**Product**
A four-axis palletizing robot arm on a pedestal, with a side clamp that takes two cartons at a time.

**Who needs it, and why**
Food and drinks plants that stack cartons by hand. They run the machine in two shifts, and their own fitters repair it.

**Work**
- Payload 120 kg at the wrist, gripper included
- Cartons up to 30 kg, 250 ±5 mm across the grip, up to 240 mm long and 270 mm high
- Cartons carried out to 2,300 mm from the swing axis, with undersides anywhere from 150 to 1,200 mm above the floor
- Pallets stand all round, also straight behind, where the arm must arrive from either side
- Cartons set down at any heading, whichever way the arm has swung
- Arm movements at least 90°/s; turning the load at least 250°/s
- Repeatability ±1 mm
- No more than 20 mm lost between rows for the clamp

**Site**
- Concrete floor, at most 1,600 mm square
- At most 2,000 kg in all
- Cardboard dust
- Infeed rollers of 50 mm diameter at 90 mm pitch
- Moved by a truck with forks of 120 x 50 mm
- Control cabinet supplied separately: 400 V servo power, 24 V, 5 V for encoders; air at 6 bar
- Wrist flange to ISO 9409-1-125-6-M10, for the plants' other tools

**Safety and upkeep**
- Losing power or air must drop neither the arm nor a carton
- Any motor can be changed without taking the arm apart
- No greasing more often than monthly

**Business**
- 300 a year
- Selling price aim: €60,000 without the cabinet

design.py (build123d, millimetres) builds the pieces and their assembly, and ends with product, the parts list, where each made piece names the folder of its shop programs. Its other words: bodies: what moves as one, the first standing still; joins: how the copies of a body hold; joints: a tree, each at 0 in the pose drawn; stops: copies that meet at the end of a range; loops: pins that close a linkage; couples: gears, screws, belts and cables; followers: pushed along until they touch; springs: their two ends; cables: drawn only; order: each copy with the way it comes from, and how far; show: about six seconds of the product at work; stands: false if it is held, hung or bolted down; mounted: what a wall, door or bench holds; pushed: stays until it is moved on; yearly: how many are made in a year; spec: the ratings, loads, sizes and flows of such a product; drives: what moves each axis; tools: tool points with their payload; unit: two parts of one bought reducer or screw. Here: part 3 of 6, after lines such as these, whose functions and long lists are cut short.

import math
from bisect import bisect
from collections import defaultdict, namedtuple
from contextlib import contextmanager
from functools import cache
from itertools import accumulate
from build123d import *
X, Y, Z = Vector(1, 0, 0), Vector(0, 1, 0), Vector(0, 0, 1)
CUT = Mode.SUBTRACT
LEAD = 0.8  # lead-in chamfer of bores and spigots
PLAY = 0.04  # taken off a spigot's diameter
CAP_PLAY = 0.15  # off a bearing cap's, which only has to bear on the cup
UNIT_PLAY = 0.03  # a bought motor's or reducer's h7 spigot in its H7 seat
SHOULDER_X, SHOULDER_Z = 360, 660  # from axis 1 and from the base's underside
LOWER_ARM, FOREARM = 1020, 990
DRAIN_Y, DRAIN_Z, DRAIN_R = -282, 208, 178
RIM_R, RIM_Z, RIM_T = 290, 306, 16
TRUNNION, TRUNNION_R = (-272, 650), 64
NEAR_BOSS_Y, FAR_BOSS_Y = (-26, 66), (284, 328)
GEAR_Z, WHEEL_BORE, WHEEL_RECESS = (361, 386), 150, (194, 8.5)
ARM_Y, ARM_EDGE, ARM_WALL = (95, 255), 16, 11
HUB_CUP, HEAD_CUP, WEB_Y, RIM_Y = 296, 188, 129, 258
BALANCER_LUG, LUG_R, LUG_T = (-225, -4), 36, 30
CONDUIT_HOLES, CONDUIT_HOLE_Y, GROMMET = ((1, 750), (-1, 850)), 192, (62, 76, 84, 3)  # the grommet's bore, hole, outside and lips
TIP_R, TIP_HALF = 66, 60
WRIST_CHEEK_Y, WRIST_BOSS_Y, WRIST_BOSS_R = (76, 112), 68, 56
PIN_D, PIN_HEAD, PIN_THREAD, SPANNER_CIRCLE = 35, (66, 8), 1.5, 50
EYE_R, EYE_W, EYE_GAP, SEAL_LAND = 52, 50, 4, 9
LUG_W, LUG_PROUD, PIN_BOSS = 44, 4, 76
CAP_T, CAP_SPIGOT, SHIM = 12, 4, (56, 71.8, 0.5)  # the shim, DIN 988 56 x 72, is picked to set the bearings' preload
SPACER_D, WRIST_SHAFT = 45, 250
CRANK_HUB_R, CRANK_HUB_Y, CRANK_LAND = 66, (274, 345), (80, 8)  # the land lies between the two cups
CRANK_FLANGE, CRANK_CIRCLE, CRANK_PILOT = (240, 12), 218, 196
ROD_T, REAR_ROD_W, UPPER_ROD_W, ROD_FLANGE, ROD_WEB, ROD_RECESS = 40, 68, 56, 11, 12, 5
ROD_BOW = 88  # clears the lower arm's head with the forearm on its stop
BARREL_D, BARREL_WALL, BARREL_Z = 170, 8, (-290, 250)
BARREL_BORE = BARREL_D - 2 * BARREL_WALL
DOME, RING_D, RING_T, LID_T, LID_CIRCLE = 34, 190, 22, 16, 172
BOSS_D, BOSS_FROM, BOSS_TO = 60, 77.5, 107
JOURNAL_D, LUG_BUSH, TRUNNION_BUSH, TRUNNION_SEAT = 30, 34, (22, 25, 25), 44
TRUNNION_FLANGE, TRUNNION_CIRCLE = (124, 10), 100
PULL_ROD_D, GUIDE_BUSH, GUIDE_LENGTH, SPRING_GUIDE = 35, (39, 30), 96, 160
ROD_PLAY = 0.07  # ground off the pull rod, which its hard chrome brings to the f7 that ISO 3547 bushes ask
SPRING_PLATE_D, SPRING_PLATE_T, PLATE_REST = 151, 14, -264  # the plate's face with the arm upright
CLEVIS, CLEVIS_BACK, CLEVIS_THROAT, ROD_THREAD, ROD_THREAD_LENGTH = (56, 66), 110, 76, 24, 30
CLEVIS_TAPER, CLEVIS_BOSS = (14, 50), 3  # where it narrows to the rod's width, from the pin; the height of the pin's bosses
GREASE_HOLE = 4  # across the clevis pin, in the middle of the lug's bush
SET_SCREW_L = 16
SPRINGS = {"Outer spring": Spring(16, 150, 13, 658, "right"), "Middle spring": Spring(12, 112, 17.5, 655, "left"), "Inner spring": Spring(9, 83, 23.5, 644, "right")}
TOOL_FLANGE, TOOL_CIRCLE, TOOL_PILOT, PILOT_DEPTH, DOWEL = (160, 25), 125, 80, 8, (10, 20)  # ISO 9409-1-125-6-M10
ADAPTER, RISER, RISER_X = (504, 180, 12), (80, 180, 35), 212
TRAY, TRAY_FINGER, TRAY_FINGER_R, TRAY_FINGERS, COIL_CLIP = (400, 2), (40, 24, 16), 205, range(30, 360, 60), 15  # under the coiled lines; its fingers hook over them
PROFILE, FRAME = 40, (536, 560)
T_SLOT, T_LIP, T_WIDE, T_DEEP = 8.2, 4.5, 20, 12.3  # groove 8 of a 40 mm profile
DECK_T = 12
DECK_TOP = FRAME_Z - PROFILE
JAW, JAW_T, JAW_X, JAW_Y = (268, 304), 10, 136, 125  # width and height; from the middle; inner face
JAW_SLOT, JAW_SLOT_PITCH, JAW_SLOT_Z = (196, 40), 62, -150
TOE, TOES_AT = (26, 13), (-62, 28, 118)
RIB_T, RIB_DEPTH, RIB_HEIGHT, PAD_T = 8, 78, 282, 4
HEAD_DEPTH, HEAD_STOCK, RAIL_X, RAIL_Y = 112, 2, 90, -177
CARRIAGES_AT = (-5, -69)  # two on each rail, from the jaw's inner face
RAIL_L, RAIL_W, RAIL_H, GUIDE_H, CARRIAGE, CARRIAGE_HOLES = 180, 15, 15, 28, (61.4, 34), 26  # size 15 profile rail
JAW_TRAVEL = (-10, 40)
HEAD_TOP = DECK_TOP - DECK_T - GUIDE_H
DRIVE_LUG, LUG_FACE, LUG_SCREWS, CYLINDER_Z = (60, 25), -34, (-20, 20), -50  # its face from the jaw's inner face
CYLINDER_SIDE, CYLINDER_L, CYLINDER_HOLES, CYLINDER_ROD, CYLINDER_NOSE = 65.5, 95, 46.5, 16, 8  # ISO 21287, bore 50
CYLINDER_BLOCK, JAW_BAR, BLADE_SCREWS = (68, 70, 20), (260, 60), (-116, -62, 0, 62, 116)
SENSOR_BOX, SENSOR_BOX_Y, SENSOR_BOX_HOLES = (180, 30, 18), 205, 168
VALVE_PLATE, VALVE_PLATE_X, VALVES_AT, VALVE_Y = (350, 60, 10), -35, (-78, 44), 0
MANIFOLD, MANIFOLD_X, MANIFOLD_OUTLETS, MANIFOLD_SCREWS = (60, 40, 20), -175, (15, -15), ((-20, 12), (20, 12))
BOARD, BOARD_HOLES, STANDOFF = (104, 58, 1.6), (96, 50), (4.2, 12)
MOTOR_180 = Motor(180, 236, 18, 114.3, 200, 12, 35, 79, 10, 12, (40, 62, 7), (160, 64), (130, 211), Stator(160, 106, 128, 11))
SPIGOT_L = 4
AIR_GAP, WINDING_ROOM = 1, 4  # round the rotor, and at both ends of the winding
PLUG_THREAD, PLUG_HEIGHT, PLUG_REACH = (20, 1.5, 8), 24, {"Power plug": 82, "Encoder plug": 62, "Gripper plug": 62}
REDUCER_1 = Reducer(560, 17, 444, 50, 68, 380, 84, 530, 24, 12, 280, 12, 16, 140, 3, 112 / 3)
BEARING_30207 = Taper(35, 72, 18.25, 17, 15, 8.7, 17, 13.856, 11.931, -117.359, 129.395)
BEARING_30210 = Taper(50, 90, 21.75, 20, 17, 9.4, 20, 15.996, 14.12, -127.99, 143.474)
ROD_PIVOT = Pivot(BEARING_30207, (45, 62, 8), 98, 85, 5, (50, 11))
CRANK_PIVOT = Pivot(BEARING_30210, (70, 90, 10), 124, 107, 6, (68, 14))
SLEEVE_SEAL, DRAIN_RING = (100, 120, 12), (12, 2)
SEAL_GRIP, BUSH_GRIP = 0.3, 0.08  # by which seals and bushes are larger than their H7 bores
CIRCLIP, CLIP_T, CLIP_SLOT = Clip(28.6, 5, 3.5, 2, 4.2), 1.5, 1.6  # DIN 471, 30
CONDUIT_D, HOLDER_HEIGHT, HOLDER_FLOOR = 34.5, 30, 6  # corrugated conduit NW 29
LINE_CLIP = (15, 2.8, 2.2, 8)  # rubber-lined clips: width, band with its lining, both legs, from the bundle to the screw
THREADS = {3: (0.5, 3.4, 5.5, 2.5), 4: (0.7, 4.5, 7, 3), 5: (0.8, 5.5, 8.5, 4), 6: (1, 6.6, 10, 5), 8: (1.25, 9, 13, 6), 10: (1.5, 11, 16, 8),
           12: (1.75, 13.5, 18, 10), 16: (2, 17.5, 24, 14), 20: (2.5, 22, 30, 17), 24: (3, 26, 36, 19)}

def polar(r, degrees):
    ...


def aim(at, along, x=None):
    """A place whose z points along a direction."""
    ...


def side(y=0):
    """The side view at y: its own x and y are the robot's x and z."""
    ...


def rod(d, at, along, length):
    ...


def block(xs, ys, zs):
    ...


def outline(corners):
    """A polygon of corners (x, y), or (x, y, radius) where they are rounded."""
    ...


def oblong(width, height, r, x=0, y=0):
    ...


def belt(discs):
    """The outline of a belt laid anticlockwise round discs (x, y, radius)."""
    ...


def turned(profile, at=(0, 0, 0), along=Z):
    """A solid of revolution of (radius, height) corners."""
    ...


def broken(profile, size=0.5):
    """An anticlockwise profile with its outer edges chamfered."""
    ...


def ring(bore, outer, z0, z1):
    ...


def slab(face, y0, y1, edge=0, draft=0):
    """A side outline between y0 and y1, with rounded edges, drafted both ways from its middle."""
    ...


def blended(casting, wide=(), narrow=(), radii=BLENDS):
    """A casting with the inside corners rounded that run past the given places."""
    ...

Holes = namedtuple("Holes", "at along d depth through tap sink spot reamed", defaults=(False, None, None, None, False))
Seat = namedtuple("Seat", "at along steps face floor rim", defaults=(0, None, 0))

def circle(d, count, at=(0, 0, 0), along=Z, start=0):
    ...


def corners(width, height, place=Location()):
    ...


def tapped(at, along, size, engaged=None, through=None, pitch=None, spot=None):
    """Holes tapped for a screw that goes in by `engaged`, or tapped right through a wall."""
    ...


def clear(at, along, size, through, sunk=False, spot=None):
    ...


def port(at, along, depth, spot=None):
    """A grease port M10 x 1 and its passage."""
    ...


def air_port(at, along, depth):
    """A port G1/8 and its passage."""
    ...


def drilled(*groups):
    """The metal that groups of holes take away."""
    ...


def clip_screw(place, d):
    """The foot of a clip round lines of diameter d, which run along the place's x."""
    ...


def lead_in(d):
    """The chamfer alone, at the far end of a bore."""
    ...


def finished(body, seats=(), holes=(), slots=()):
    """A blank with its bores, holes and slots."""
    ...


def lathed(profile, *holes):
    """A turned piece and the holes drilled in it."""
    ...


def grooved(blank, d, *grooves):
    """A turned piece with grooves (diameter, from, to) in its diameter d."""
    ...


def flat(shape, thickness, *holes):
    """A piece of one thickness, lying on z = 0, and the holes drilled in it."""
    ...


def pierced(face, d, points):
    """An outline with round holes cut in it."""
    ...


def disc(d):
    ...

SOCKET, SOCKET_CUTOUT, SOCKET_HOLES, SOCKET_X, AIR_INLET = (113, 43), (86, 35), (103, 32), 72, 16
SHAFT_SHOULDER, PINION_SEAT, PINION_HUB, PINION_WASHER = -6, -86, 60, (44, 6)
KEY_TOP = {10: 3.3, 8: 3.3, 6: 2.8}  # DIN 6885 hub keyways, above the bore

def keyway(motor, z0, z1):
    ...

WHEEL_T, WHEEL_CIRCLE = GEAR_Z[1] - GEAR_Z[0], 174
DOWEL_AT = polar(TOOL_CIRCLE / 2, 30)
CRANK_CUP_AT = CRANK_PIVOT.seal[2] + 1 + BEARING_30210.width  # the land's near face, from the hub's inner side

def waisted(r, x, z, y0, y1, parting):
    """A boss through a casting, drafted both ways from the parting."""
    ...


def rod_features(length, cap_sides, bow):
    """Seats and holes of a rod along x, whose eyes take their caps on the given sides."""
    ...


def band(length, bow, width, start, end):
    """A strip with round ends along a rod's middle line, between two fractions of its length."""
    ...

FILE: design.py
@cache
def rod_body(length, width, bow):
    """A bar between two eyes, with a rib across its middle; both have pockets in both sides, which are shallow in the straight one's near side."""
    mid, half, web = EYE_W / 2, ROD_T / 2, ROD_WEB / 2
    strip = lambda start, end, rows: Solid.make_loft([side(mid + y) * band(length, bow, w, start, end).outer_wire() for y, w in rows], ruled=True)
    pocket = width - 2 * ROD_FLANGE
    with BuildPart() as link:
        add(strip(0, 1, ((-half, width - 7), (3 - half, width - 1), (0, width), (half - 3, width - 1), (half, width - 7))))
        for start, end in ((0.1, 0.47), (0.53, 0.9)):
            add([strip(start, end, ((way * floor, pocket - 8), (way * (floor + 3), pocket - 2), (way * (half + 1), pocket)))
                 for way, floor in ((-1, web if bow else half - ROD_RECESS), (1, web))], mode=CUT)
        add([waisted(EYE_R, x, 0, 0, EYE_W, mid) for x in (0, length)])
    return blended(link.part, [(EYE_R, mid, 0), (length - EYE_R, mid, 0)])


REAR_ROD, UPPER_ROD = (LOWER_ARM, REAR_ROD_W, 0), (FOREARM, UPPER_ROD_W, ROD_BOW)
REAR_ROD_FEATURES, UPPER_ROD_FEATURES = rod_features(LOWER_ARM, (1, 1), 0), rod_features(FOREARM, (0, 1), ROD_BOW)


def make_rear_rod():
    return finished(rod_body(*REAR_ROD), *REAR_ROD_FEATURES)


def make_upper_rod():
    return finished(rod_body(*UPPER_ROD), *UPPER_ROD_FEATURES)


def cone_face(pivot):
    """From an eye's inner side to the small face of its first cone."""
    return SEAL_LAND + pivot.bearing.width - pivot.bearing.cone


NUT_AT = cone_face(ROD_PIVOT) + 2 * BEARING_30207.cone  # from the eye's inner side
PIN_LENGTH = LUG_W + EYE_GAP + NUT_AT + ROD_PIVOT.nut[1] + 1.75
PIN_THREAD_LENGTH = 15
PIN_HOLES = Holes(circle(SPANNER_CIRCLE, 2, (0, 0, -PIN_HEAD[1])), Z, 6, 4.5)  # a pin spanner holds it while its nut is tightened
PIN_PROFILE = broken([(0, -PIN_HEAD[1]), (PIN_HEAD[0] / 2, -PIN_HEAD[1]), (PIN_HEAD[0] / 2, 0), (PIN_D / 2, 0), (PIN_D / 2, PIN_LENGTH), (0, PIN_LENGTH)], 1.2)
ROD_SPACER_PROFILE = broken(ring(PIN_D + 0.1, SPACER_D, -EYE_GAP, cone_face(ROD_PIVOT)))
OUTER_CUP_AT = EYE_W - CAP_SPIGOT - SHIM[2]
WRIST_SPACER_PROFILE = broken(ring(PIN_D + 0.1, SPACER_D, TIP_HALF - WRIST_BOSS_Y, OUTER_CUP_AT - BEARING_30207.width))
WRIST_SHAFT_PROFILE = broken(ring(0, PIN_D, -WRIST_SHAFT / 2, WRIST_SHAFT / 2), 1.2)  # h6, pushed in by hand; its nuts clamp cones and spacers to the forearm


def cap_profile(pivot):
    """z = 0 lies on the eye's face."""
    spigot, room = (pivot.bearing.outer - CAP_PLAY) / 2, pivot.bearing.outer / 2 - 5
    return broken([(0, CAP_T - 4), (room, CAP_T - 4), (room, -CAP_SPIGOT), (spigot, -CAP_SPIGOT), (spigot, 0), (pivot.cap / 2, 0), (pivot.cap / 2, CAP_T), (0, CAP_T)])


def cap_screw_holes(pivot):
    return clear(circle(pivot.circle, 6, (0, 0, CAP_T)), -Z, pivot.screw, CAP_T, sunk=True)


# The crank's shaft, from the face that lies on the lower arm
CRANK_EYE = CRANK_HUB_Y[0] - RIM_Y
CRANK_SHOULDER = CRANK_EYE + CRANK_CUP_AT - BEARING_30210.width
CRANK_NUT_AT = CRANK_SHOULDER + 2 * BEARING_30210.width + CRANK_LAND[1]
CRANK_SHAFT_END, CRANK_THREAD_LENGTH = CRANK_NUT_AT + CRANK_PIVOT.nut[1] + 1.25, 18

CRANK_SHAFT_PROFILE = broken([(0, -5), ((CRANK_PILOT - 2 * PLAY) / 2, -5), ((CRANK_PILOT - 2 * PLAY) / 2, 0), (CRANK_FLANGE[0] / 2, 0), (CRANK_FLANGE[0] / 2, CRANK_FLANGE[1]),
                              (CRANK_PIVOT.seal[0] / 2, CRANK_FLANGE[1], 2), (CRANK_PIVOT.seal[0] / 2, CRANK_SHOULDER), (BEARING_30210.bore / 2, CRANK_SHOULDER),
                              (BEARING_30210.bore / 2, CRANK_SHAFT_END), (0, CRANK_SHAFT_END)], 1)
CRANK_SHAFT_HOLES = clear(circle(CRANK_CIRCLE, 8, (0, 0, CRANK_FLANGE[1])), -Z, 10, CRANK_FLANGE[1])
CONE_INSET = BEARING_30210.width - BEARING_30210.cone
CRANK_RING_PROFILE = broken(ring(BEARING_30210.bore + 0.1, 58, -CONE_INSET, CRANK_LAND[1] + CONE_INSET))  # between the cones; it is picked by its length to set their preload


def make_pivot_pin():
    return lathed(PIN_PROFILE, PIN_HOLES)


def make_rod_spacer():
    return lathed(ROD_SPACER_PROFILE)


def make_wrist_spacer():
    return lathed(WRIST_SPACER_PROFILE)


def make_wrist_shaft():
    return lathed(WRIST_SHAFT_PROFILE)


def make_bearing_cap():
    return lathed(cap_profile(ROD_PIVOT), cap_screw_holes(ROD_PIVOT))


def make_crank_cap():
    return lathed(cap_profile(CRANK_PIVOT), cap_screw_holes(CRANK_PIVOT))


def make_crank_shaft():
    return lathed(CRANK_SHAFT_PROFILE, CRANK_SHAFT_HOLES)


def make_crank_ring():
    return lathed(CRANK_RING_PROFILE)


# ======== Balancer

LID_Z, LID_SPIGOT, SPRING_STEP = BARREL_Z[1] + RING_T, 4, 3
OUTER_PILOT, MIDDLE_PILOT, INNER_PILOT = (s.outer / 2 - s.wire - 1 for s in SPRINGS.values())
TRUNNION_SPAN = math.hypot(SHOULDER_X - TRUNNION[0], SHOULDER_Z - TRUNNION[1])
LUG_REST = TRUNNION_SPAN - math.hypot(*BALANCER_LUG)  # from the trunnions to the lug, with the arm upright
PULL_ROD_LENGTH = round(LUG_REST - CLEVIS_BACK - PLATE_REST)
PLATE_END = SPRING_PLATE_T + 32
DOME_PROFILE = [(0, -DOME), (BARREL_D / 2, -DOME, 27), (BARREL_D / 2, 0), (BARREL_BORE / 2 - 8, 0), (BARREL_BORE / 2 - 8, 12 - DOME, 10), (0, 12 - DOME)]
DOME_HOLES = tapped([(0, 0, -DOME)], Z, 12, through=12)  # the vent; a jacking screw here takes the springs' 4.8 kN while the clevis pin is fitted or drawn
RING_PROFILE = broken(ring(BARREL_BORE, RING_D, 0, RING_T))
RING_HOLES = tapped(circle(LID_CIRCLE, 8, (0, 0, RING_T), start=22.5), -Z, 8, 9)
LID_PROFILE = broken([(GUIDE_BUSH[0] / 2, LID_T - GUIDE_LENGTH), (INNER_PILOT, LID_T - GUIDE_LENGTH, 8),
                      (INNER_PILOT, -LID_SPIGOT - 2 * SPRING_STEP), (MIDDLE_PILOT, -LID_SPIGOT - 2 * SPRING_STEP), (MIDDLE_PILOT, -LID_SPIGOT - SPRING_STEP),
                      (OUTER_PILOT, -LID_SPIGOT - SPRING_STEP), (OUTER_PILOT, -LID_SPIGOT),
                      (BARREL_BORE / 2 - 0.05, -LID_SPIGOT), (BARREL_BORE / 2 - 0.05, 0), (RING_D / 2, 0), (RING_D / 2, LID_T), (GUIDE_BUSH[0] / 2, LID_T)], LEAD)
LID_HOLES = clear(circle(LID_CIRCLE, 8, (0, 0, LID_T), start=22.5), -Z, 8, LID_T)
BOSS_BORE, BOSS_MOUTH = 20, TRUNNION_BUSH[1] + 2 * LEAD  # as turned
BOSS_PROFILE = broken([(BOSS_BORE / 2, BOSS_FROM), (BOSS_D / 2 - 0.1, BOSS_FROM), (BOSS_D / 2 - 0.1, BOSS_TO), (BOSS_MOUTH / 2, BOSS_TO), (BOSS_BORE / 2, BOSS_TO - (BOSS_MOUTH - BOSS_BORE) / 2)])
BOSS_HOLE = Holes([Vector(0, 0, BOSS_TO)], -Z, TRUNNION_BUSH[1], 2 * BOSS_TO, True, reamed=True)  # one pass through both bosses, after welding
SPRING_PLATE_PROFILE = broken([(ROD_THREAD / 2 + 0.25, -SPRING_PLATE_T), (SPRING_PLATE_D / 2, -SPRING_PLATE_T), (SPRING_PLATE_D / 2, -SPRING_STEP),
                               (OUTER_PILOT, -SPRING_STEP), (OUTER_PILOT, 0), (ROD_THREAD / 2 + 0.25, 0)], 1)
# The inner spring stands on this guide's flange, and rides on it and on the lid's neck
SPRING_GUIDE_BORE = PULL_ROD_D + 0.5
SPRING_GUIDE_PROFILE = broken([(SPRING_GUIDE_BORE / 2, 0), (MIDDLE_PILOT, 0), (MIDDLE_PILOT, SPRING_STEP), (INNER_PILOT, SPRING_STEP),
                               (INNER_PILOT, SPRING_GUIDE, 8), (SPRING_GUIDE_BORE / 2, SPRING_GUIDE)], 1)
ROD_JOURNAL = PULL_ROD_D - ROD_PLAY
PULL_ROD_PROFILE = broken([(0, -PLATE_END), (ROD_THREAD / 2, -PLATE_END), (ROD_THREAD / 2, 0), (ROD_JOURNAL / 2, 0), (ROD_JOURNAL / 2, PULL_ROD_LENGTH),
                           (ROD_THREAD / 2, PULL_ROD_LENGTH), (ROD_THREAD / 2, PULL_ROD_LENGTH + ROD_THREAD_LENGTH), (0, PULL_ROD_LENGTH + ROD_THREAD_LENGTH)], 2)
ROD_RELIEF = (19.6, PULL_ROD_LENGTH, PULL_ROD_LENGTH + 5)
CLIP_AT, JOURNAL, TRUNNION_JOURNAL = CLEVIS[1] + 0.2, JOURNAL_D - PLAY, TRUNNION_BUSH[0] - PLAY
CLEVIS_PIN_GROOVE = (CIRCLIP.groove, CLIP_AT, CLIP_AT + CLIP_SLOT)
CLEVIS_PIN_LAND, CLEVIS_PIN_END = (JOURNAL_D + 0.03, 14), CLEVIS[1] + 6  # the land under its head is pressed into one cheek, so that it turns in the bush only
# The lug's bush carries the whole pull of the springs, and is greased through the pin from a nipple in its head
CLEVIS_PIN_HEAD = 6
CLEVIS_PIN_HOLES = dict(fill=port((0, 0, -CLEVIS_PIN_HEAD), Z, CLEVIS_PIN_HEAD + CLEVIS[1] / 2 + GREASE_HOLE),
                        outlets=Holes([Vector(0, -JOURNAL_D / 2, CLEVIS[1] / 2)], Y, GREASE_HOLE, JOURNAL_D, True))
CLEVIS_SEATS = (Seat((0, -CLEVIS[1] / 2, 0), Y, ((JOURNAL_D, CLEVIS[1]),), 54), Seat((0, CLEVIS[1] / 2, 0), -Y, lead_in(JOURNAL_D), 54), Seat((0, 0, -CLEVIS_BACK), Z, (), 54))
CLEVIS_SIDE = CLEVIS[1] / 2 - CLEVIS_BOSS
CLEVIS_WALL = CLEVIS_SIDE - ROD_THREAD / 2
CLEVIS_HOLES = (tapped([(0, 0, -CLEVIS_BACK)], Z, ROD_THREAD, through=CLEVIS_BACK - CLEVIS_THROAT),
                tapped([(0, -CLEVIS_SIDE, 18 - CLEVIS_BACK)], Y, 8, through=CLEVIS_WALL + 2))  # the rod, and the set screw that locks it


def trunnion_profile(wall):
    """From the face that lies on the turntable; its shoulder locates the barrel."""
    seat, shoulder = (TRUNNION_SEAT - PLAY) / 2, wall + 1
    return broken([(0, -TRUNNION_FLANGE[1] - 6), (32, -TRUNNION_FLANGE[1] - 6), (32, -TRUNNION_FLANGE[1]), (TRUNNION_FLANGE[0] / 2, -TRUNNION_FLANGE[1]), (TRUNNION_FLANGE[0] / 2, 0),
                   (seat, 0), (seat, shoulder), (TRUNNION_JOURNAL / 2, shoulder, 1), (TRUNNION_JOURNAL / 2, shoulder + TRUNNION_BUSH[2]), (0, shoulder + TRUNNION_BUSH[2])], LEAD)


NEAR_TRUNNION_PROFILE, FAR_TRUNNION_PROFILE = trunnion_profile(NEAR_BOSS_Y[1] - NEAR_BOSS_Y[0]), trunnion_profile(LUG_W)
TRUNNION_HOLES = clear(circle(TRUNNION_CIRCLE, 6, (0, 0, -TRUNNION_FLANGE[1])), Z, 8, TRUNNION_FLANGE[1])


def make_barrel():
    with BuildPart() as barrel:
        add(turned(ring(BARREL_BORE, BARREL_D, *BARREL_Z)))
        add(rod(BOSS_D, (0, -BARREL_D, 0), Y, 2 * BARREL_D), mode=CUT)
    return barrel.part


def make_barrel_dome():
    return lathed(DOME_PROFILE, DOME_HOLES)


def make_barrel_ring():
    return lathed(RING_PROFILE, RING_HOLES)


def make_barrel_lid():
    return lathed(LID_PROFILE, LID_HOLES)


def make_trunnion_boss():
    return lathed(BOSS_PROFILE, BOSS_HOLE)


def make_near_trunnion():
    return lathed(NEAR_TRUNNION_PROFILE, TRUNNION_HOLES)


def make_far_trunnion():
    return lathed(FAR_TRUNNION_PROFILE, TRUNNION_HOLES)


def make_spring_plate():
    return lathed(SPRING_PLATE_PROFILE)


def make_pull_rod():
    return grooved(lathed(PULL_ROD_PROFILE), ROD_THREAD, ROD_RELIEF)


def make_spring_guide():
    return lathed(SPRING_GUIDE_PROFILE)


def clevis_pin_profile(stock=0):
    land, journal, step = CLEVIS_PIN_LAND[0] / 2 + stock, JOURNAL / 2 + stock, CLEVIS_PIN_LAND[1]
    return broken([(0, -CLEVIS_PIN_HEAD), (20, -CLEVIS_PIN_HEAD), (20, 0), (land, 0), (land, step), (journal, step + 1), (journal, CLEVIS_PIN_END - LEAD - stock),
                   (JOURNAL / 2 - LEAD, CLEVIS_PIN_END), (0, CLEVIS_PIN_END)], LEAD)


def make_clevis_pin():
    return grooved(lathed(clevis_pin_profile(), *CLEVIS_PIN_HOLES.values()), JOURNAL_D, CLEVIS_PIN_GROOVE)


@cache
def clevis_body():
    """Its neck is no wider than the pull rod, and clears the lower arm's hub while the front buffer gives."""
    r, half, neck = CLEVIS[0] / 2, CLEVIS[1] / 2, PULL_ROD_D / 2
    flank = [(neck, 4 - CLEVIS_BACK, 4), (neck, -CLEVIS_TAPER[1], r), (r, -CLEVIS_TAPER[0], r), (r, r, r)]
    with BuildPart() as clevis:
        add(slab(outline([*flank, *((-x, z, radius) for x, z, radius in reversed(flank))]), -CLEVIS_SIDE, CLEVIS_SIDE, 3))
        add(rod(2 * r - 8, (0, -half, 0), Y, 2 * half))
        add(rod(2 * neck - 1, (0, 0, -CLEVIS_BACK), Z, 10))
        extrude(Plane.YZ * oblong(LUG_T + 2, 2 * CLEVIS_THROAT, 5), amount=r + 1, both=True, mode=CUT)
    return blended(clevis.part, narrow=[(0, way * half, r) for way in (-1, 1)])


def make_clevis():
    return finished(clevis_body(), CLEVIS_SEATS, CLEVIS_HOLES)


def spring_seats(spring):
    step = SPRING_STEP * list(SPRINGS.values()).index(spring)
    return PLATE_Z - SPRING_STEP + step, LID_Z - LID_SPIGOT - step


def fitted(spring):
    return round(spring_seats(spring)[1] - spring_seats(spring)[0], 2)


def coil(spring):
    return lathed(ring(spring.outer - 2 * spring.wire, spring.outer, 0, fitted(spring)))


def make_outer_spring():
    return coil(SPRINGS["Outer spring"])


def make_middle_spring():
    return coil(SPRINGS["Middle spring"])


def make_inner_spring():
    return coil(SPRINGS["Inner spring"])


# ======== Gripper

SIDE_BEAM_X, CROSS_BEAM_Y = FRAME[0] / 2 - PROFILE, FRAME[1] / 2 - PROFILE / 2
RISER_POINTS = [(x * (SIDE_BEAM_X - PROFILE / 2), y) for x in (-1, 1) for y in (-60, 60)]
SIDE_POINTS = [(x * (SIDE_BEAM_X + PROFILE / 2), y) for x in (-1, 1) for y in (-65, 65)]
CROSS_POINTS = [(x, y * CROSS_BEAM_Y) for y in (-1, 1) for x in (-JAW_X, JAW_X)]
RAIL_POINTS = [(i * JAW_X + j * RAIL_X, RAIL_Y) for i in (-1, 1) for j in (-1, 1)]
BAR_X, BLOCK_X = (-95, -31, 31, 95), (-11, 11)
BAR_Y = JAW_Y + JAW_T + JAW_BAR[1] / 2
CYLINDER_REAR = -JAW_Y + LUG_FACE - JAW_TRAVEL[0] + CYLINDER_NOSE + CYLINDER_L
SENSOR_Y, SENSOR_D = 40, 18
TRAY_CLIP = Pos(-TRAY[0] / 2, 0, TRAY[1]) * Rot(0, 0, 90)
TRAY_POINTS = [(way * clip_screw(TRAY_CLIP, COIL_CLIP).position.X, 0) for way in (1, -1)]
ADAPTER_HOLES = dict(tool=clear(circle(TOOL_CIRCLE, 6), Z, 10, ADAPTER[2]), risers=clear([(x, y, 0) for x, y in RISER_POINTS], Z, 8, ADAPTER[2]),
                     tray=tapped([(*p, 0) for p in TRAY_POINTS], Z, 6, through=ADAPTER[2]),
                     dowel=Holes([Vector(*DOWEL_AT)], Z, DOWEL[0] - 0.02, ADAPTER[2], True, reamed=True))
CENTRING_RING_PROFILE = broken([(30, -ADAPTER[2] - 3), (TOOL_PILOT / 2 + 4, -ADAPTER[2] - 3), (TOOL_PILOT / 2 + 4, -ADAPTER[2]), (TOOL_PILOT / 2 + 0.04, -ADAPTER[2]),
                                (TOOL_PILOT / 2 + 0.04, -1), ((TOOL_PILOT - PLAY) / 2, -0.5), ((TOOL_PILOT - PLAY) / 2, PILOT_DEPTH - 1), (30, PILOT_DEPTH - 1)])
RISER_HOLES = clear([(SIDE_BEAM_X - PROFILE / 2 - RISER_X, y, RISER[2]) for _, y in RISER_POINTS[:2]], -Z, 8, RISER[2])
DECK_HOLES = dict(
    rails=tapped([(x, y + k * 60, 0) for x, y in RAIL_POINTS for k in (-1, 0, 1)], Z, 4, through=DECK_T),
    bars=tapped([(i * JAW_X + x, BAR_Y, 0) for i in (-1, 1) for x in BAR_X], Z, 8, through=DECK_T),
    beams=clear([(x, y, 0) for x, y in (*SIDE_POINTS, *CROSS_POINTS)], Z, 8, DECK_T),
    blocks=clear([(i * JAW_X + x, CYLINDER_REAR + CYLINDER_BLOCK[2] / 2, 0) for i in (-1, 1) for x in BLOCK_X], Z, 8, DECK_T),
    box=tapped([(i * SENSOR_BOX_HOLES / 2, SENSOR_BOX_Y, 0) for i in (-1, 1)], Z, 4, through=DECK_T),
    sensors=tapped([(i * JAW_X, SENSOR_Y, 0) for i in (-1, 1)], Z, SENSOR_D, through=DECK_T, pitch=1))
MOVING_HEAD_HOLES = clear([p for way in (-1, 1) for y in CARRIAGES_AT for p in corners(CARRIAGE_HOLES, CARRIAGE_HOLES, Pos(way * RAIL_X, y))], Z, 4, JAW_T)
HEAD_SEATS = [(way * RAIL_X - CARRIAGE[1] / 2 - 1, way * RAIL_X + CARRIAGE[1] / 2 + 1) for way in (-1, 1)]  # milled for the carriages after welding
LUG_HEIGHT = CYLINDER_Z - HEAD_TOP - HEAD_STOCK
HEAD_LUG_HOLES = clear([(x, LUG_FACE - DRIVE_LUG[1] / 2, 0) for x in LUG_SCREWS], Z, 8, JAW_T + HEAD_STOCK)
BLADE_HOLES = clear([(x, -GUIDE_H / 2, 0) for x in BLADE_SCREWS], Z, 8, JAW_T)
JAW_BAR_HOLES = dict(deck=clear([(x, 0, 0) for x in BAR_X], Z, 8, GUIDE_H), blade=tapped([(x, -JAW_BAR[1] / 2, GUIDE_H / 2) for x in BLADE_SCREWS], Y, 8, 20))
# The cylinder's 1050 N bend the lug with 13 MPa, and don't lift it off the head
DRIVE_LUG_HOLES = dict(rod=clear([(0, LUG_HEIGHT, DRIVE_LUG[1])], -Z, 10, DRIVE_LUG[1]), head=tapped([(x, 0, DRIVE_LUG[1] / 2) for x in LUG_SCREWS], Y, 8, 18))
CYLINDER_BLOCK_HOLES = dict(cylinder=clear(corners(CYLINDER_HOLES, CYLINDER_HOLES, Pos(0, CYLINDER_Z - DECK_TOP, CYLINDER_BLOCK[2])), -Z, 8, CYLINDER_BLOCK[2]),
                            deck=tapped([(x, 0, CYLINDER_BLOCK[2] / 2) for x in BLOCK_X], Y, 8, 18))
VALVE_HOLES = ((-8, -9), (8, -9))
VALVE_PLATE_HOLES = dict(beam=clear([(x, 0, VALVE_PLATE[2]) for x in (-128, 128)], -Z, 8, VALVE_PLATE[2]),
                         valves=tapped([(x + u, VALVE_Y + v, VALVE_PLATE[2]) for x in VALVES_AT for u, v in VALVE_HOLES], -Z, 3, through=VALVE_PLATE[2]),
                         manifold=tapped([(MANIFOLD_X + x, y, VALVE_PLATE[2]) for x, y in MANIFOLD_SCREWS], -Z, 4, through=VALVE_PLATE[2]))
# The inlet, the dump valve and the two outlets open into a gallery, whose mouth takes the pressure switch
MANIFOLD_HOLES = dict(screws=clear([(x, y, MANIFOLD[2]) for x, y in MANIFOLD_SCREWS], -Z, 4, MANIFOLD[2]),
                      gallery=air_port([(-MANIFOLD[0] / 2, 0, MANIFOLD[2] / 2)], X, MANIFOLD[0] - 8),
                      inlet=air_port([(0, MANIFOLD[1] / 2, MANIFOLD[2] / 2)], -Y, MANIFOLD[1] / 2 - 1),
                      dump=air_port([(0, 0, MANIFOLD[2])], -Z, MANIFOLD[2] / 2 + 1),
                      outlets=air_port([(x, -MANIFOLD[1] / 2, MANIFOLD[2] / 2) for x in MANIFOLD_OUTLETS], Y, MANIFOLD[1] / 2 - 1))


def profile_outline(cells):
    """A 40 mm aluminium profile, one or two cells wide, with its grooves: the outline's corners, and the holes."""
    half, points = PROFILE / 2, []
    groove = [(-T_SLOT / 2, 0), (-T_SLOT / 2, T_LIP), (-T_WIDE / 2, T_LIP), (-T_WIDE / 2, T_LIP + 2), (-4.5, T_DEEP)]
    groove += [(-u, v) for u, v in reversed(groove)]
    for turn, (length, depth) in zip((0, 90, 180, 270), ((cells, 1), (1, cells)) * 2):
        run = [(-half * length + 3, 0), *((u + PROFILE * (k - (length - 1) / 2), v) for k in range(length) for u, v in groove), (half * length - 3, 0)]
        points += [tuple(round(c, 3) for c in (Rot(0, 0, turn) * Pos(u, v - half * depth)).position)[:2] for u, v in run]
    octagon = lambda x: [(round(x + u, 2), round(v, 2)) for u, v in (polar(3.6, 22.5 + 45 * k) for k in range(8))]
    holes = [octagon(PROFILE * (k - (cells - 1) / 2)) for k in range(cells)]
    return points, holes + ([[(0, -16), (6, -12), (12, -5), (12, 5), (6, 12), (0, 16), (-6, 12), (-12, 5), (-12, -5), (-6, -12)]] if cells == 2 else [])


def profile_bar(cells, length):
    points, holes = profile_outline(cells)
    with BuildPart() as bar:
        with BuildSketch(Plane.XY.offset(-length / 2)):
            add(outline(points))
            add([outline(hole) for hole in holes], mode=CUT)
        extrude(amount=length)
    return bar.part


SIDE_BEAM, CROSS_BEAM = (2, FRAME[1] - 2 * PROFILE), (1, FRAME[0])


def make_side_beam():
    return profile_bar(*SIDE_BEAM)


def make_cross_beam():
    return profile_bar(*CROSS_BEAM)


def adapter_shape():
    return oblong(*ADAPTER[:2], 8)


ADAPTER_SEAT = Seat((0, 0, 0), Z, ((TOOL_PILOT, ADAPTER[2]),))


def make_adapter_plate():
    return finished(flat(adapter_shape(), ADAPTER[2]), [ADAPTER_SEAT], ADAPTER_HOLES.values())


def make_centring_ring():
    return lathed(CENTRING_RING_PROFILE)


def tray_shape(reach):
    """Flat, with its two ears, and its fingers as far as `reach`."""
    with BuildSketch() as shape:
        Circle(TRAY[0] / 2)
        SlotCenterToCenter(2 * TRAY_POINTS[1][0], 22)
        for turn in TRAY_FINGERS:
            Rectangle(reach, TRAY_FINGER[0], rotation=turn, align=(Align.MIN, Align.CENTER))
        Circle(TOOL_FLANGE[0] / 2 + 1, mode=CUT)
    return pierced(shape.sketch, THREADS[6][1], TRAY_POINTS)


def make_coil_tray():
    r, t, (width, height, lip) = TRAY_FINGER_R, TRAY[1], TRAY_FINGER
    finger = slab(outline([(r - 2 * t, 0), (r + t, 0, 2 * t), (r + t, height, 2 * t), (r - lip, height), (r - lip, height - t), (r, height - t, t), (r, t, t), (r - 2 * t, t)]),
                  -width / 2, width / 2)
    with BuildPart() as tray:
        extrude(tray_shape(r - t), amount=t)
        add([Rot(0, 0, turn) * finger for turn in TRAY_FINGERS])
    return tray.part


def make_riser():
    return flat(Face(Wire.make_rect(*RISER[:2])), RISER[2], RISER_HOLES)


def deck_shape():
    with BuildSketch() as shape:
        add(oblong(*FRAME, 6))
        add([oblong(DRIVE_LUG[0] + 14, 96, 8, way * JAW_X, -JAW_Y + LUG_FACE - 28) for way in (-1, 1)], mode=CUT)
        add(oblong(150, 210, 20, 0, 10), mode=CUT)
    return shape.sketch


def make_gripper_deck():
    return flat(deck_shape(), DECK_T, *DECK_HOLES.values())


def slotted(face):
    with BuildSketch() as shape:
        add(face)
        with Locations(*[((k - 1.5) * JAW_SLOT_PITCH, JAW_SLOT_Z) for k in range(4)]):
            SlotOverall(*JAW_SLOT, rotation=90, mode=CUT)
    return shape.sketch


def jaw_plate_shape():
    """Hangs from y = 0; its toes pass between the rollers of the infeed conveyor."""
    w, h = JAW[0] / 2, -JAW[1]
    toes = [c for x in TOES_AT for c in ((x - TOE[0] / 2, h), (x - TOE[0] / 2, h - TOE[1], 3), (x + TOE[0] / 2, h - TOE[1], 3), (x + TOE[0] / 2, h))]
    return slotted(outline([(-w, 0), (-w, h, 3), *toes[:-2], (w, h - TOE[1], 3), (w, 0)]))


def blade_shape():
    """The fixed jaw is a plain blade, 14 mm with its pad, which goes down beside the cartons on the pallet."""
    height = GUIDE_H + JAW_T + JAW[1]
    return oblong(JAW[0], height, 4, 0, -height / 2)


def blade_pad_shape():
    return oblong(JAW[0] - 8, JAW[1] - 40, 6, 0, -JAW[1] / 2 - 14)


def jaw_pad_shape():
    return slotted(blade_pad_shape())


def rib_shape():
    return outline([(0, -10), (0, -RIB_HEIGHT), (8, -RIB_HEIGHT), (RIB_DEPTH, -14), (RIB_DEPTH, 0), (10, 0)])


def head_shape():
    return oblong(JAW[0], HEAD_DEPTH, 6, 0, 15 - HEAD_DEPTH / 2)


def drive_lug_shape():
    w, h = DRIVE_LUG[0] / 2, LUG_HEIGHT + 15
    return outline([(-w, 0), (w, 0), (w, h), (-w, h)])


def valve_plate_shape():
    return oblong(*VALVE_PLATE[:2], 6, VALVE_PLATE_X)


def make_jaw_plate():
    return flat(jaw_plate_shape(), JAW_T)


def make_jaw_pad():
    return flat(jaw_pad_shape(), PAD_T)


def make_jaw_rib():
    return flat(rib_shape(), RIB_T)


def make_moving_jaw_head():
    with BuildPart() as head:
        extrude(head_shape(), amount=JAW_T + HEAD_STOCK, dir=Z)
        add([block(xs, (-HEAD_DEPTH, HEAD_DEPTH), (JAW_T, JAW_T + HEAD_STOCK)) for xs in HEAD_SEATS], mode=CUT)
        add(drilled(MOVING_HEAD_HOLES, HEAD_LUG_HOLES), mode=CUT)
    return head.part


def make_fixed_blade():
    return flat(blade_shape(), JAW_T, BLADE_HOLES)


def make_blade_pad():
    return flat(blade_pad_shape(), PAD_T)


def make_drive_lug():
    return flat(drive_lug_shape(), DRIVE_LUG[1], *DRIVE_LUG_HOLES.values())


def make_jaw_bar():
    return flat(Face(Wire.make_rect(*JAW_BAR)), GUIDE_H, *JAW_BAR_HOLES.values())


def make_cylinder_block():
    w, h, t = CYLINDER_BLOCK
    return flat(outline([(-w / 2, 0), (w / 2, 0), (w / 2, h), (-w / 2, h)]), t, *CYLINDER_BLOCK_HOLES.values())


def make_valve_plate():
    return flat(valve_plate_shape(), VALVE_PLATE[2], *VALVE_PLATE_HOLES.values())


def make_air_manifold():
    return flat(Face(Wire.make_rect(*MANIFOLD[:2])), MANIFOLD[2], *MANIFOLD_HOLES.values())


# ======== Bought pieces: servo motors. z = 0 is the flange's face, and the shaft points to -z

def motor_room(motor):
    """The diameter and the two ends of the room for stator and brake."""
    return motor.stator.outer, motor.flange + 14, motor.length - 16


def stack_ends(motor):
    start = motor_room(motor)[1] + WINDING_ROOM + motor.stator.end_turns
    return start, start + motor.stator.stack


def motor_bearings_at(motor):
    return 12, motor.length - 16


def plug_places(motor):
    """Power and encoder sockets on the +x face; the plugs point along their x, toward the flange."""
    return [aim((motor.frame / 2, way * 0.19 * motor.frame, z), X, -Z) for way, z in zip((-1, 1), motor.plugs)]


def sockets_in(motor, part):
    """The places of those that are screwed into the housing, or into the cap."""
    return [at.position for at in plug_places(motor) if part == ("housing" if at.position.Z < motor.length else "cap")]


def motor_screw_holes(motor):
    return clear(circle(motor.circle, 4, (0, 0, motor.flange), start=45), -Z, motor.screw, motor.flange)


def fluted(motor):
    """The square section, with a flute down each corner for the screws."""
    with BuildSketch() as shape:
        RectangleRounded(motor.frame, motor.frame, 0.1 * motor.frame)
        with PolarLocations(motor.circle / 2 + 20, 4, 45):
            SlotCenterToCenter(40, THREADS[motor.screw][2] + 6, mode=CUT)
    return shape.sketch


def groove(bore, cord, z, way):
    """The room for an O-ring in a face at z."""
    return turned(ring(bore - 0.3 * cord, bore + 2.3 * cord, *sorted((z, z + way * 0.77 * cord))))


def motor_ring(motor):
    return round(motor.spigot) + 4, 2


def motor_housing(motor):
    room, front, rear = motor_room(motor)
    journal, seal, width = motor.seal
    with BuildPart() as housing:
        extrude(oblong(motor.frame, motor.frame, 0.1 * motor.frame), amount=motor.flange)
        extrude(fluted(motor), amount=motor.length)
        if motor is MOTOR_180:  # two screw heads
            add([turned([(0, 0), (4.5, 0), (4.5, 3, 2), (0, 3)], (x, -motor.frame / 2, 30), -Y) for x in (-55, 55)])
        add(turned(broken(ring(0, motor.spigot - UNIT_PLAY, -SPIGOT_L, 1))))
        add(turned([(0, -SPIGOT_L), (seal / 2, -SPIGOT_L), (seal / 2, width + 0.5 - SPIGOT_L), (journal / 2 + 3, width + 0.5 - SPIGOT_L), (journal / 2 + 3, 12), (journal, 12),
                    (journal, front), (room / 2, front), (room / 2, rear), (journal, rear), (journal, motor.length), (0, motor.length)]), mode=CUT)
        add([groove(*motor_ring(motor), 0, 1), *drilled(motor_screw_holes(motor)), *(rod(PLUG_THREAD[0], at, -X, PLUG_THREAD[2] + 1) for at in sockets_in(motor, "housing"))], mode=CUT)
    return housing.part


def motor_stator(motor):
    (outer, bore, _, turns), (start, end) = motor.stator, stack_ends(motor)
    return lathed([(bore / 2, start - turns), (outer / 2 - 6, start - turns), (outer / 2 - 6, start), (outer / 2, start), (outer / 2, end), (outer / 2 - 6, end),
                   (outer / 2 - 6, end + turns), (bore / 2, end + turns)])


def motor_rotor(motor):
    tip, journal, drum, (start, end) = SHAFT_SHOULDER - motor.reach, motor.seal[0] / 2, motor.stator.bore / 2 - AIR_GAP, stack_ends(motor)
    with BuildPart() as rotor:
        add(turned(broken([(0, tip), (motor.shaft / 2, tip), (motor.shaft / 2, SHAFT_SHOULDER), (journal, SHAFT_SHOULDER), (journal, start), (drum, start), (drum, end),
                           (journal, end), (journal, motor.length - 2), (5, motor.length - 2), (5, motor.length + 20), (0, motor.length + 20)], 0.4)))
        add(block((0, motor.shaft / 2 + KEY_TOP[motor.key] - 0.3), (0.02 - motor.key / 2, motor.key / 2 - 0.02), (tip + 4, SHAFT_SHOULDER - 4)))
        add(rod(motor.end_screw, (0, 0, tip), Z, 2.5 * motor.end_screw), mode=CUT)
    return rotor.part


def motor_bearing(motor):
    return lathed(broken(ring(motor.seal[0] + 0.06, 2 * motor.seal[0], 0, 14)))


def motor_brake(motor):
    room, _, rear = motor_room(motor)
    return lathed(ring(motor.seal[0] + 1, room - 16, stack_ends(motor)[1] + motor.stator.end_turns + WINDING_ROOM, rear))


def motor_encoder(motor):
    z, r = motor.length, motor.seal[0] + 6
    return lathed([(5.1, z), (r, z), (r, z + 4), (24, z + 4), (24, z + 28), (0, z + 28), (0, z + 21), (5.1, z + 21)])


def motor_cap(motor, square=False):
    d, height = motor.cap
    with BuildPart() as cap:
        extrude(Plane.XY.offset(motor.length) * (fluted(motor) if square else disc(d)), amount=height)
        if square:
            add(slab(oblong(motor.frame, 2 * height, 9, 0, motor.length), -motor.frame / 2, motor.frame / 2, 8), mode=Mode.INTERSECT)
        else:
            fillet(cap.faces().sort_by(Axis.Z)[-1].edges(), 12)
        room = d / 2 - (15 if sockets_in(motor, "cap") else 5)
        add([turned([(0, motor.length), (room, motor.length), (room, motor.length + height - 4, 8), (0, motor.length + height - 4)]),
             *(rod(PLUG_THREAD[0], at, -X, PLUG_THREAD[2] + 1) for at in sockets_in(motor, "cap"))], mode=CUT)
    return cap.part


def angled_plug(d, reach):
    """A right-angled socket with its mating plug; it screws into z = 0 and points along x."""
    with BuildPart() as plug:
        add(turned([(0, -PLUG_THREAD[2]), (PLUG_THREAD[0] / 2, -PLUG_THREAD[2]), (PLUG_THREAD[0] / 2, 0), (14, 0), (14, 4), (d / 2 - 2, 4), (d / 2 - 2, PLUG_HEIGHT), (0, PLUG_HEIGHT)]))
        add(turned(broken([(0, -d / 2), (d / 2 - 1, -d / 2, 4), (d / 2 - 1, 20), (d / 2 + 1, 20), (d / 2 + 1, 36), (d / 2 - 1, 36), (d / 2 - 1, reach - 10), (d / 2 - 3, reach),
                           (0, reach)]), (0, 0, PLUG_HEIGHT), X))
    return plug.part


def make_power_plug():
    return angled_plug(26, PLUG_REACH["Power plug"])


def make_encoder_plug():
    return angled_plug(21, PLUG_REACH["Encoder plug"])


# ======== Bought pieces: cycloidal reducers. z = 0 is the seat of the case's flange, and the output faces +z

CASE_RING_Z, HUB_WALL, HUB_ROOM_Z = -10, 8.5, -15
INPUT_FLANGE, INPUT_BORE, INPUT_BEARING = (192, RIM_Z - GEAR_Z[0], 14), 110, (170, 22, 40)


def reducer_rows(reducer):
    """The width and places of the two main bearings, and of the two cycloid discs between them."""
    wide = round(0.15 * (reducer.inset + reducer.nose))
    bearings = (12 - reducer.inset, reducer.nose - 6 - wide)
    middle = (sum(bearings) + wide) / 2
    return wide, bearings, (middle - wide - 0.2, middle + 0.2)


def main_bearing_profile(reducer, z=0):
    wide = reducer_rows(reducer)[0]
    return ring(reducer.output - 0.8 * wide, reducer.output + 1.2 * wide, z, z + wide)


def case_ring(reducer):
    return round(reducer.pilot - 1.54 * reducer.cord, 1), reducer.cord


def carrier_ring(reducer):
    """It lies inside the circle of screws."""
    return reducer.inner_circle - 3 * reducer.inner_screw, reducer.cord


def case_screw_holes(reducer):
    return clear(circle(reducer.circle, reducer.count, (0, 0, reducer.thick), start=180 / reducer.count), -Z, reducer.screw, reducer.thick)


def carrier_threads(reducer):
    return circle(reducer.inner_circle, reducer.inner_count, (0, 0, reducer.face), start=180 / reducer.inner_count)


def reducer_case(reducer):
    r, bore, (ring_bore, cord) = (reducer.pilot - UNIT_PLAY) / 2, reducer.output / 2 + 1, case_ring(reducer)
    with BuildPart() as case:
        add(turned(broken([(bore, -reducer.inset), (r, -reducer.inset), (r, 0), (reducer.flange / 2, 0), (reducer.flange / 2, reducer.thick), (r, reducer.thick), (r, reducer.nose),
                           (bore, reducer.nose)], 1)))
        add([turned(main_bearing_profile(reducer, z)) for z in reducer_rows(reducer)[1]], mode=CUT)
        add([turned(ring(ring_bore, reducer.pilot + 1, CASE_RING_Z - 0.68 * cord, CASE_RING_Z + 0.68 * cord)), *drilled(case_screw_holes(reducer))], mode=CUT)
    return case.part


def reducer_carrier(reducer, motor=None):
    wide, bearings, discs = reducer_rows(reducer)
    with BuildPart() as carrier:
        add(turned(broken(ring(reducer.bore, reducer.output - UNIT_PLAY, 10 - reducer.inset, reducer.face))))
        add([turned(ring(reducer.output - 0.8 * wide + 0.06, reducer.pilot, z - 0.03, z + wide + 0.03)) for z in bearings], mode=CUT)
        add([turned(ring(0.6 * reducer.output, reducer.pilot, discs[0] - 0.2, discs[1] + wide + 0.2)), groove(*carrier_ring(reducer), reducer.face, -1)], mode=CUT)
        add([rod(reducer.inner_screw, p, -Z, 2 * reducer.inner_screw) for p in carrier_threads(reducer)], mode=CUT)
        add(rod(DOWEL[0] - 0.02, (0, reducer.inner_circle / 2, reducer.face), -Z, DOWEL[1] / 2), mode=CUT)
        if motor:
            add(rod(motor.shaft + 2 * HUB_WALL + 3, (0, 0, HUB_ROOM_Z), -Z, reducer.inset), mode=CUT)
        else:  # the seat of the input sleeve's bearing, and the way to the drain
            d, z0, z1 = INPUT_BEARING
            add([turned(ring(0, d + 0.06, z0 - 0.05, z1 + 0.05)), rod(9, (0, DRAIN_R, reducer.face), -Z, reducer.face - discs[1]),
                 Pos(0, DRAIN_R) * groove(*DRAIN_RING, reducer.face, -1)], mode=CUT)
    return carrier.part


def reducer_bearing(reducer):
    return lathed(broken(main_bearing_profile(reducer)))


def reducer_disc(reducer):
    return lathed(ring(0.6 * reducer.output, reducer.output + 1, 0, reducer_rows(reducer)[0]))


def input_screw_z(motor):
    return SHAFT_SHOULDER - motor.reach - 1 - motor.end_screw

def input_gear(reducer, motor, gap):
    """In the motor's frame, whose flange lies `gap` behind the reducer's."""
    seat, tip, r = input_screw_z(motor), 4 - gap - reducer.face, motor.shaft / 2
    _, hole, head, _ = THREADS[motor.end_screw]
    with BuildPart() as gear:
        add(turned(broken([(head / 2 + 1, tip), (reducer.bore / 2 - 0.5, tip), (reducer.bore / 2 - 0.5, seat), (r + HUB_WALL, seat), (r + HUB_WALL, SHAFT_SHOULDER), (r, SHAFT_SHOULDER),
                           (r, seat + motor.end_screw), (hole / 2, seat + motor.end_screw), (hole / 2, seat), (head / 2 + 1, seat)], 0.4)))
        add(keyway(motor, seat + motor.end_screw, SHAFT_SHOULDER), mode=CUT)
    return gear.part


INPUT_THREADS = circle(WHEEL_CIRCLE, 8, (0, 0, INPUT_FLANGE[1]))


def make_reducer_1_input():
    (d, z, thick), (bearing, z0, z1) = INPUT_FLANGE, INPUT_BEARING
    spigot, tube = (WHEEL_BORE - PLAY) / 2, REDUCER_1.bore / 2 - 0.5
    with BuildPart() as sleeve:
        add(turned(broken([(INPUT_BORE / 2, z - WHEEL_T), (spigot, z - WHEEL_T), (spigot, z), (d / 2, z), (d / 2, z + thick), (tube, z + thick), (tube, z0),
                           (bearing / 2, z0), (bearing / 2, z1), (INPUT_BORE / 2, z1)])))
        add([rod(8, p, Z, thick) for p in INPUT_THREADS], mode=CUT)
    return sleeve.part


# ======== Bought pieces: bearings, seals and fasteners

def cup(bearing):
    """A taper roller bearing's outer ring; its back lies on z = 0."""
    track = lambda z: 0.04 + (z - bearing.apex) * math.tan(math.radians(bearing.angle))
    return lathed([(track(0), 0), (bearing.outer / 2, 0, 1.5), (bearing.outer / 2, bearing.cup), (track(bearing.cup), bearing.cup)])


def cone(bearing):
    """Its inner ring, with rollers and cage."""
    half, roller, long = math.radians(bearing.angle - bearing.lean), bearing.roller, 0.68 * bearing.cone
    low, high, front = bearing.width - 0.87 * bearing.cone, bearing.width - 0.19 * bearing.cone, bearing.width - bearing.cone
    track = lambda z: 0.05 + (z - bearing.apex) * math.tan(math.radians(bearing.lean) - half)
    cage = lambda z, inward=0: ((bearing.bore + bearing.outer) / 4 + (0.2 - inward) * roller + (z - (low + high) / 2) * math.tan(math.radians(bearing.lean)), z)
    with BuildPart() as inner:
        add(turned([(bearing.bore / 2, front, 0.6), (track(low) + 0.12 * roller, front), (track(low) + 0.12 * roller, low), (track(low), low), (track(high), high),
                    (track(high) + 0.35 * roller, high), (track(high) + 0.35 * roller, bearing.width), (bearing.bore / 2, bearing.width, 1.5)]))
        with Locations(*[Rot(0, 0, 360 * k / bearing.count) * Pos(0, 0, bearing.apex) * Rot(0, bearing.lean, 0) * Pos(0, 0, bearing.slant) for k in range(bearing.count)]):
            Cone((bearing.slant - long / 2) * math.tan(half), (bearing.slant + long / 2) * math.tan(half), long)
        add(turned([cage(low - 1.2, 0.12), cage(low - 1.2), cage(high + 1.2), cage(high + 1.2, 0.12)]))
    return inner.part


def shaft_seal(shaft, outer, width):
    """DIN 3760 A; the air side lies on z = 0."""
    r, room = shaft / 2, (outer + SEAL_GRIP - shaft) / 2
    case = [(0.93, 0), (1, 0.1), (1, 0.9), (0.93, 1), (0.76, 1), (0.72, 0.95), (0.72, 0.28)]
    lip = [(0.3, 0.28), (0.25, 0.42), (0.4, 0.6), (0.4, 0.75), (0.3, 0.95), (0.23, 0.95), (0, 0.72), (0.205, 0.28), (0.22, 0)]
    return lathed([*((r + a * room, b * width) for a, b in case), *((r + a * width, b * width) for a, b in lip)])


def o_ring(bore, cord):
    with BuildPart() as seal:
        Torus((bore + cord) / 2, cord / 2)
    return seal.part


def bush(bore, outer, length):
    return lathed(broken(ring(bore, outer + BUSH_GRIP, 0, length), 0.4))


def hexagon(flats, z0, z1):
    return Solid.extrude(Face(Wire.make_polygon([(*polar(flats / math.sqrt(3), 60 * k), z0) for k in range(6)])), (0, 0, z1 - z0))


def screw(size, length):
    """ISO 4762; the head bears on z = 0."""
    _, _, head, key = THREADS[size]
    with BuildPart() as piece:
        add(turned([(0, -length), (0.45 * size, -length), (size / 2, 0.05 * size - length), (size / 2, 0), (head / 2, 0), (head / 2, 0.9 * size), (head / 2 - 0.1 * size, size), (0, size)]))
        add(hexagon(key, 0.45 * size, size), mode=CUT)
    return piece.part


def nut(size, flats, height):
    with BuildPart() as piece:
        add(hexagon(flats, 0, height))
        add(turned([(size / 2, 0), (flats / 2, 0), (0.6 * flats, 0.06 * flats), (0.6 * flats, height - 0.06 * flats), (flats / 2, height), (size / 2, height)]), mode=Mode.INTERSECT)
    return piece.part


def make_lock_nut():
    """ISO 7040 M24."""
    with BuildPart() as piece:
        add([nut(24, 36, 21.5), turned([(12, 21.5), (16.9, 21.5), (14.4, 28.7), (12, 28.7)])])
    return piece.part


def make_set_screw():
    """ISO 4026 M8 x 16."""
    with BuildPart() as piece:
        add(turned([(0, -SET_SCREW_L), (3.4, -SET_SCREW_L), (4, 0.6 - SET_SCREW_L), (4, 0), (0, 0)]))
        add(hexagon(4, -4.7, 0), mode=CUT)
    return piece.part


WASHERS = {4: (4.3, 9, 0.8), 8: (8.4, 16, 1.6), 10: (10.5, 20, 2), 20: (21, 37, 3)}
ANCHOR_LENGTH = 55
WARNING_PLATE = (12, 100, 0.5)  # narrow enough for the pad beside motor 3
SPRING_WASHER, EARTH_LUG = (6.8, 11.8, 1.6), (1.7, 18, 5.5)  # the lug's palm thickness, reach and tube


def washer(size):
    return lathed(ring(*WASHERS[size][:2], 0, WASHERS[size][2]))


def make_shim():
    return lathed(ring(*SHIM[:2], 0, SHIM[2]))


def make_spring_washer():
    bore, outer, thick = SPRING_WASHER
    with BuildPart() as piece:
        add(turned(ring(bore, outer, 0, thick)))
        add(block((0, outer), (-0.2, 0.2), (0, thick)), mode=CUT)
    return piece.part


def make_earth_lug():
    palm, reach, tube = EARTH_LUG
    with BuildPart() as lug:
        extrude(pierced(belt([(0, 0, 5), (10, 0, 2)]), 6.4, [(0, 0)]), amount=palm, dir=Z)
        add(rod(tube, (reach, 0, tube / 2 + 0.02), -X, 10))
        add(rod(3.8, (reach, 0, tube / 2 + 0.02), -X, 8), mode=CUT)
    return lug.part


def shaft_nut(pivot):
    """A slotted nut that locks itself; it bears on z = 0."""
    (outer, width), bore = pivot.nut, pivot.bearing.bore
    with BuildPart() as piece:
        add(turned([(bore / 2, 0), (outer / 2 - 4, 0), (outer / 2, 2.3), (outer / 2, width), (bore / 2, width)]))
        with PolarLocations(outer / 2, 4):
            Box(4, 5, 2 * width, mode=CUT)
    return piece.part


def make_anchor_stud():
    return lathed(broken(ring(0, 20, -ANCHOR_LENGTH, 0), 0.6))


def dowel(d, length):
    return lathed(broken(ring(0, d, 0, length), d / 10))


def make_standoff():
    return lathed(ring(3, STANDOFF[0], 0, STANDOFF[1]))


def make_warning_plate():
    return flat(oblong(*WARNING_PLATE[:2], 2), WARNING_PLATE[2])


def circlip(sizes):
    r, across = sizes.groove / 2, sizes.gap / 2 + sizes.hole
    with BuildPart() as clip:
        with BuildSketch():
            with Locations((0, 0.2 * sizes.back)):
                Circle(r + 0.8 * sizes.back)
            with Locations((0, 1 - r - sizes.lug / 2)):
                RectangleRounded(sizes.gap + 4 * sizes.hole, sizes.lug + 2, 1)
            Circle(r, mode=CUT)
            with Locations((0, -r)):
                Rectangle(sizes.gap, 14, mode=CUT)
            with Locations(*[(way * across, -r - sizes.lug / 2) for way in (-1, 1)]):
                Circle(sizes.hole / 2, mode=CUT)
        extrude(amount=CLIP_T)
    return clip.part


def make_grease_nipple():
    with BuildPart() as nipple:
        add(turned([(0, -5.5), (4.4, -5.5), (5, -4.9), (5, 0), (3, 0), (3, 3), (2.45, 4.4), (2.45, 5.8), (3.25, 6.8), (3.25, 7.9), (1.6, 10.5), (0, 10.5)]))
        add(hexagon(11, 0, 3))
    return nipple.part


def make_screw_plug():
    with BuildPart() as plug:
        add(turned([(0, -8), (4.3, -8), (4.9, -7.4), (5, -4), (5, -0.6), (4.4, 0), (0, 0)]))
        add(hexagon(5, -4, 0), mode=CUT)
    return plug.part


def buffer(sizes):
    r = sizes.stud / 2
    return lathed([(0, -sizes.reach), (r - 0.6, -sizes.reach), (r, 0.6 - sizes.reach), (r, 0), (sizes.d / 2, 0), (sizes.d / 2, sizes.length, 3), (0, sizes.length)])


def make_grommet():
    """It lines a wall whose outside lies on z = 0, and is slit to go over the conduit."""
    bore, hole, outer, lip = *(d / 2 for d in GROMMET[:3]), GROMMET[3]
    top, bottom = 0.4, -ARM_WALL - 0.4
    return lathed([(bore, bottom - lip, 7), (outer, bottom - lip, 2), (outer, bottom), (hole, bottom), (hole, top), (outer, top), (outer, top + lip, 2), (bore, top + lip, 7)])


def line_clip(d):
    """The lines run along x; the band is opened to go round them, and its screw draws it shut."""
    width, band, legs, reach = LINE_CLIP
    with BuildPart() as clip:
        add(turned(ring(d, d + 2 * band, -width / 2, width / 2), (0, 0, d / 2 + band + 0.1), X))
        extrude(pierced(oblong(width, d / 2 + 2 * reach + 4, 3, 0, d / 4 + reach - 2), THREADS[6][1], [(0, d / 2 + reach)]), amount=legs)
    return clip.part


def make_conduit_holder():
    """The conduit runs along x; the top half of the ring is a hinged cover with a catch, and the screw is driven through it."""
    with BuildPart() as holder:
        add(turned(broken(ring(0, 46, -12, 12), 1), (0, 0, HOLDER_HEIGHT), X))
        extrude(oblong(22, 36, 4), amount=HOLDER_HEIGHT - 12)
        add(block((-12, 12), (-24, 24), (HOLDER_HEIGHT, HOLDER_HEIGHT + 0.5)), mode=CUT)
        add([rod(7, (-9, 24, HOLDER_HEIGHT), X, 18), block((-7, 7), (-26, -21), (HOLDER_HEIGHT - 7, HOLDER_HEIGHT + 6))])
        add([rod(CONDUIT_D + 0.6, (-12, 0, HOLDER_HEIGHT), X, 24), rod(THREADS[6][1], (0, 0, 0), Z, HOLDER_FLOOR), rod(11, (0, 0, HOLDER_FLOOR), Z, 60)], mode=CUT)
    return holder.part


SOCKET_FLANGE = 4


def make_socket():
    with BuildPart() as socket:
        extrude(oblong(*SOCKET, 4), amount=SOCKET_FLANGE)
        extrude(oblong(93, SOCKET[1], 4), amount=29)
        extrude(oblong(SOCKET_CUTOUT[0] - 2, SOCKET_CUTOUT[1] - 1, 2), amount=-20)
        extrude(Plane.XY.offset(29) * oblong(80, 33, 2), amount=-10, mode=CUT)
        add(block((-40, -34), (-17, -10), (19, 27)))  # the key
        with Locations((0, 0, 19)), GridLocations(8, 14, 8, 2):
            Cylinder(1.4, 20, mode=CUT)
        add([rod(THREADS[4][1], p, Z, SOCKET_FLANGE) for p in corners(*SOCKET_HOLES)], mode=CUT)
    return socket.part


# ======== Bought pieces: the gripper's guides and pneumatics

CYLINDER_PORT, ROD_TAP = 8.2, (10, 16)
RAIL_SINK, CARRIAGE_TAP = 5.3, (4, 5)
VALVE, VALVE_OUTLETS, VALVE_EXHAUSTS = (60, 27, 18), (-9.5, 9.5), (-16, 16)
AIR_TUBE, FITTING_HEIGHT, CHECK_VALVE_HEIGHT, INLET_DEPTH, PRESSURE_SWITCH = 8, 21, 32, 20, 44
SENSOR_ABOVE, SENSOR_BELOW = 34, 22
SLOT_NUT = (22, 13.5, 6.4, 7.8, 1.2)


def rail_section(play=0):
    w, neck, h = RAIL_W / 2 + play, 5.5 + play, RAIL_H
    half = [(w, -play), (w, 0.45 * h), (neck, 0.58 * h), (neck, 0.68 * h), (w, 0.8 * h), (w, 0.95 * h + play), (w - 0.05 * h, h + play)]
    return Plane.YZ * outline([*half, *((-u, v) for u, v in reversed(half))])


RAIL_SCREWS = Holes([Vector(k * 60, 0, RAIL_H) for k in (-1, 0, 1)], -Z, THREADS[4][1], RAIL_H, True, sink=(7.5, RAIL_SINK))


def make_rail():
    with BuildPart() as rail:
        extrude(rail_section(), amount=RAIL_L / 2, both=True)
        add(drilled(RAIL_SCREWS), mode=CUT)
    return rail.part


def make_carriage():
    long, wide = CARRIAGE[0] / 2, CARRIAGE[1] / 2
    with BuildPart() as carriage:
        add([block((-19.7, 19.7), (-wide, wide), (4.3, GUIDE_H)), block((-long, long), (0.5 - wide, wide - 0.5), (4.3, GUIDE_H - 1.2))])
        extrude(rail_section(0.15), amount=long, both=True, mode=CUT)
        add([rod(CARRIAGE_TAP[0], p, -Z, CARRIAGE_TAP[1]) for p in corners(CARRIAGE_HOLES, CARRIAGE_HOLES, Pos(0, 0, GUIDE_H))], mode=CUT)
    return carriage.part


CYLINDER_PORTS = [Vector(0, -CYLINDER_SIDE / 2, z) for z in (CYLINDER_PORT, CYLINDER_L - CYLINDER_PORT)]
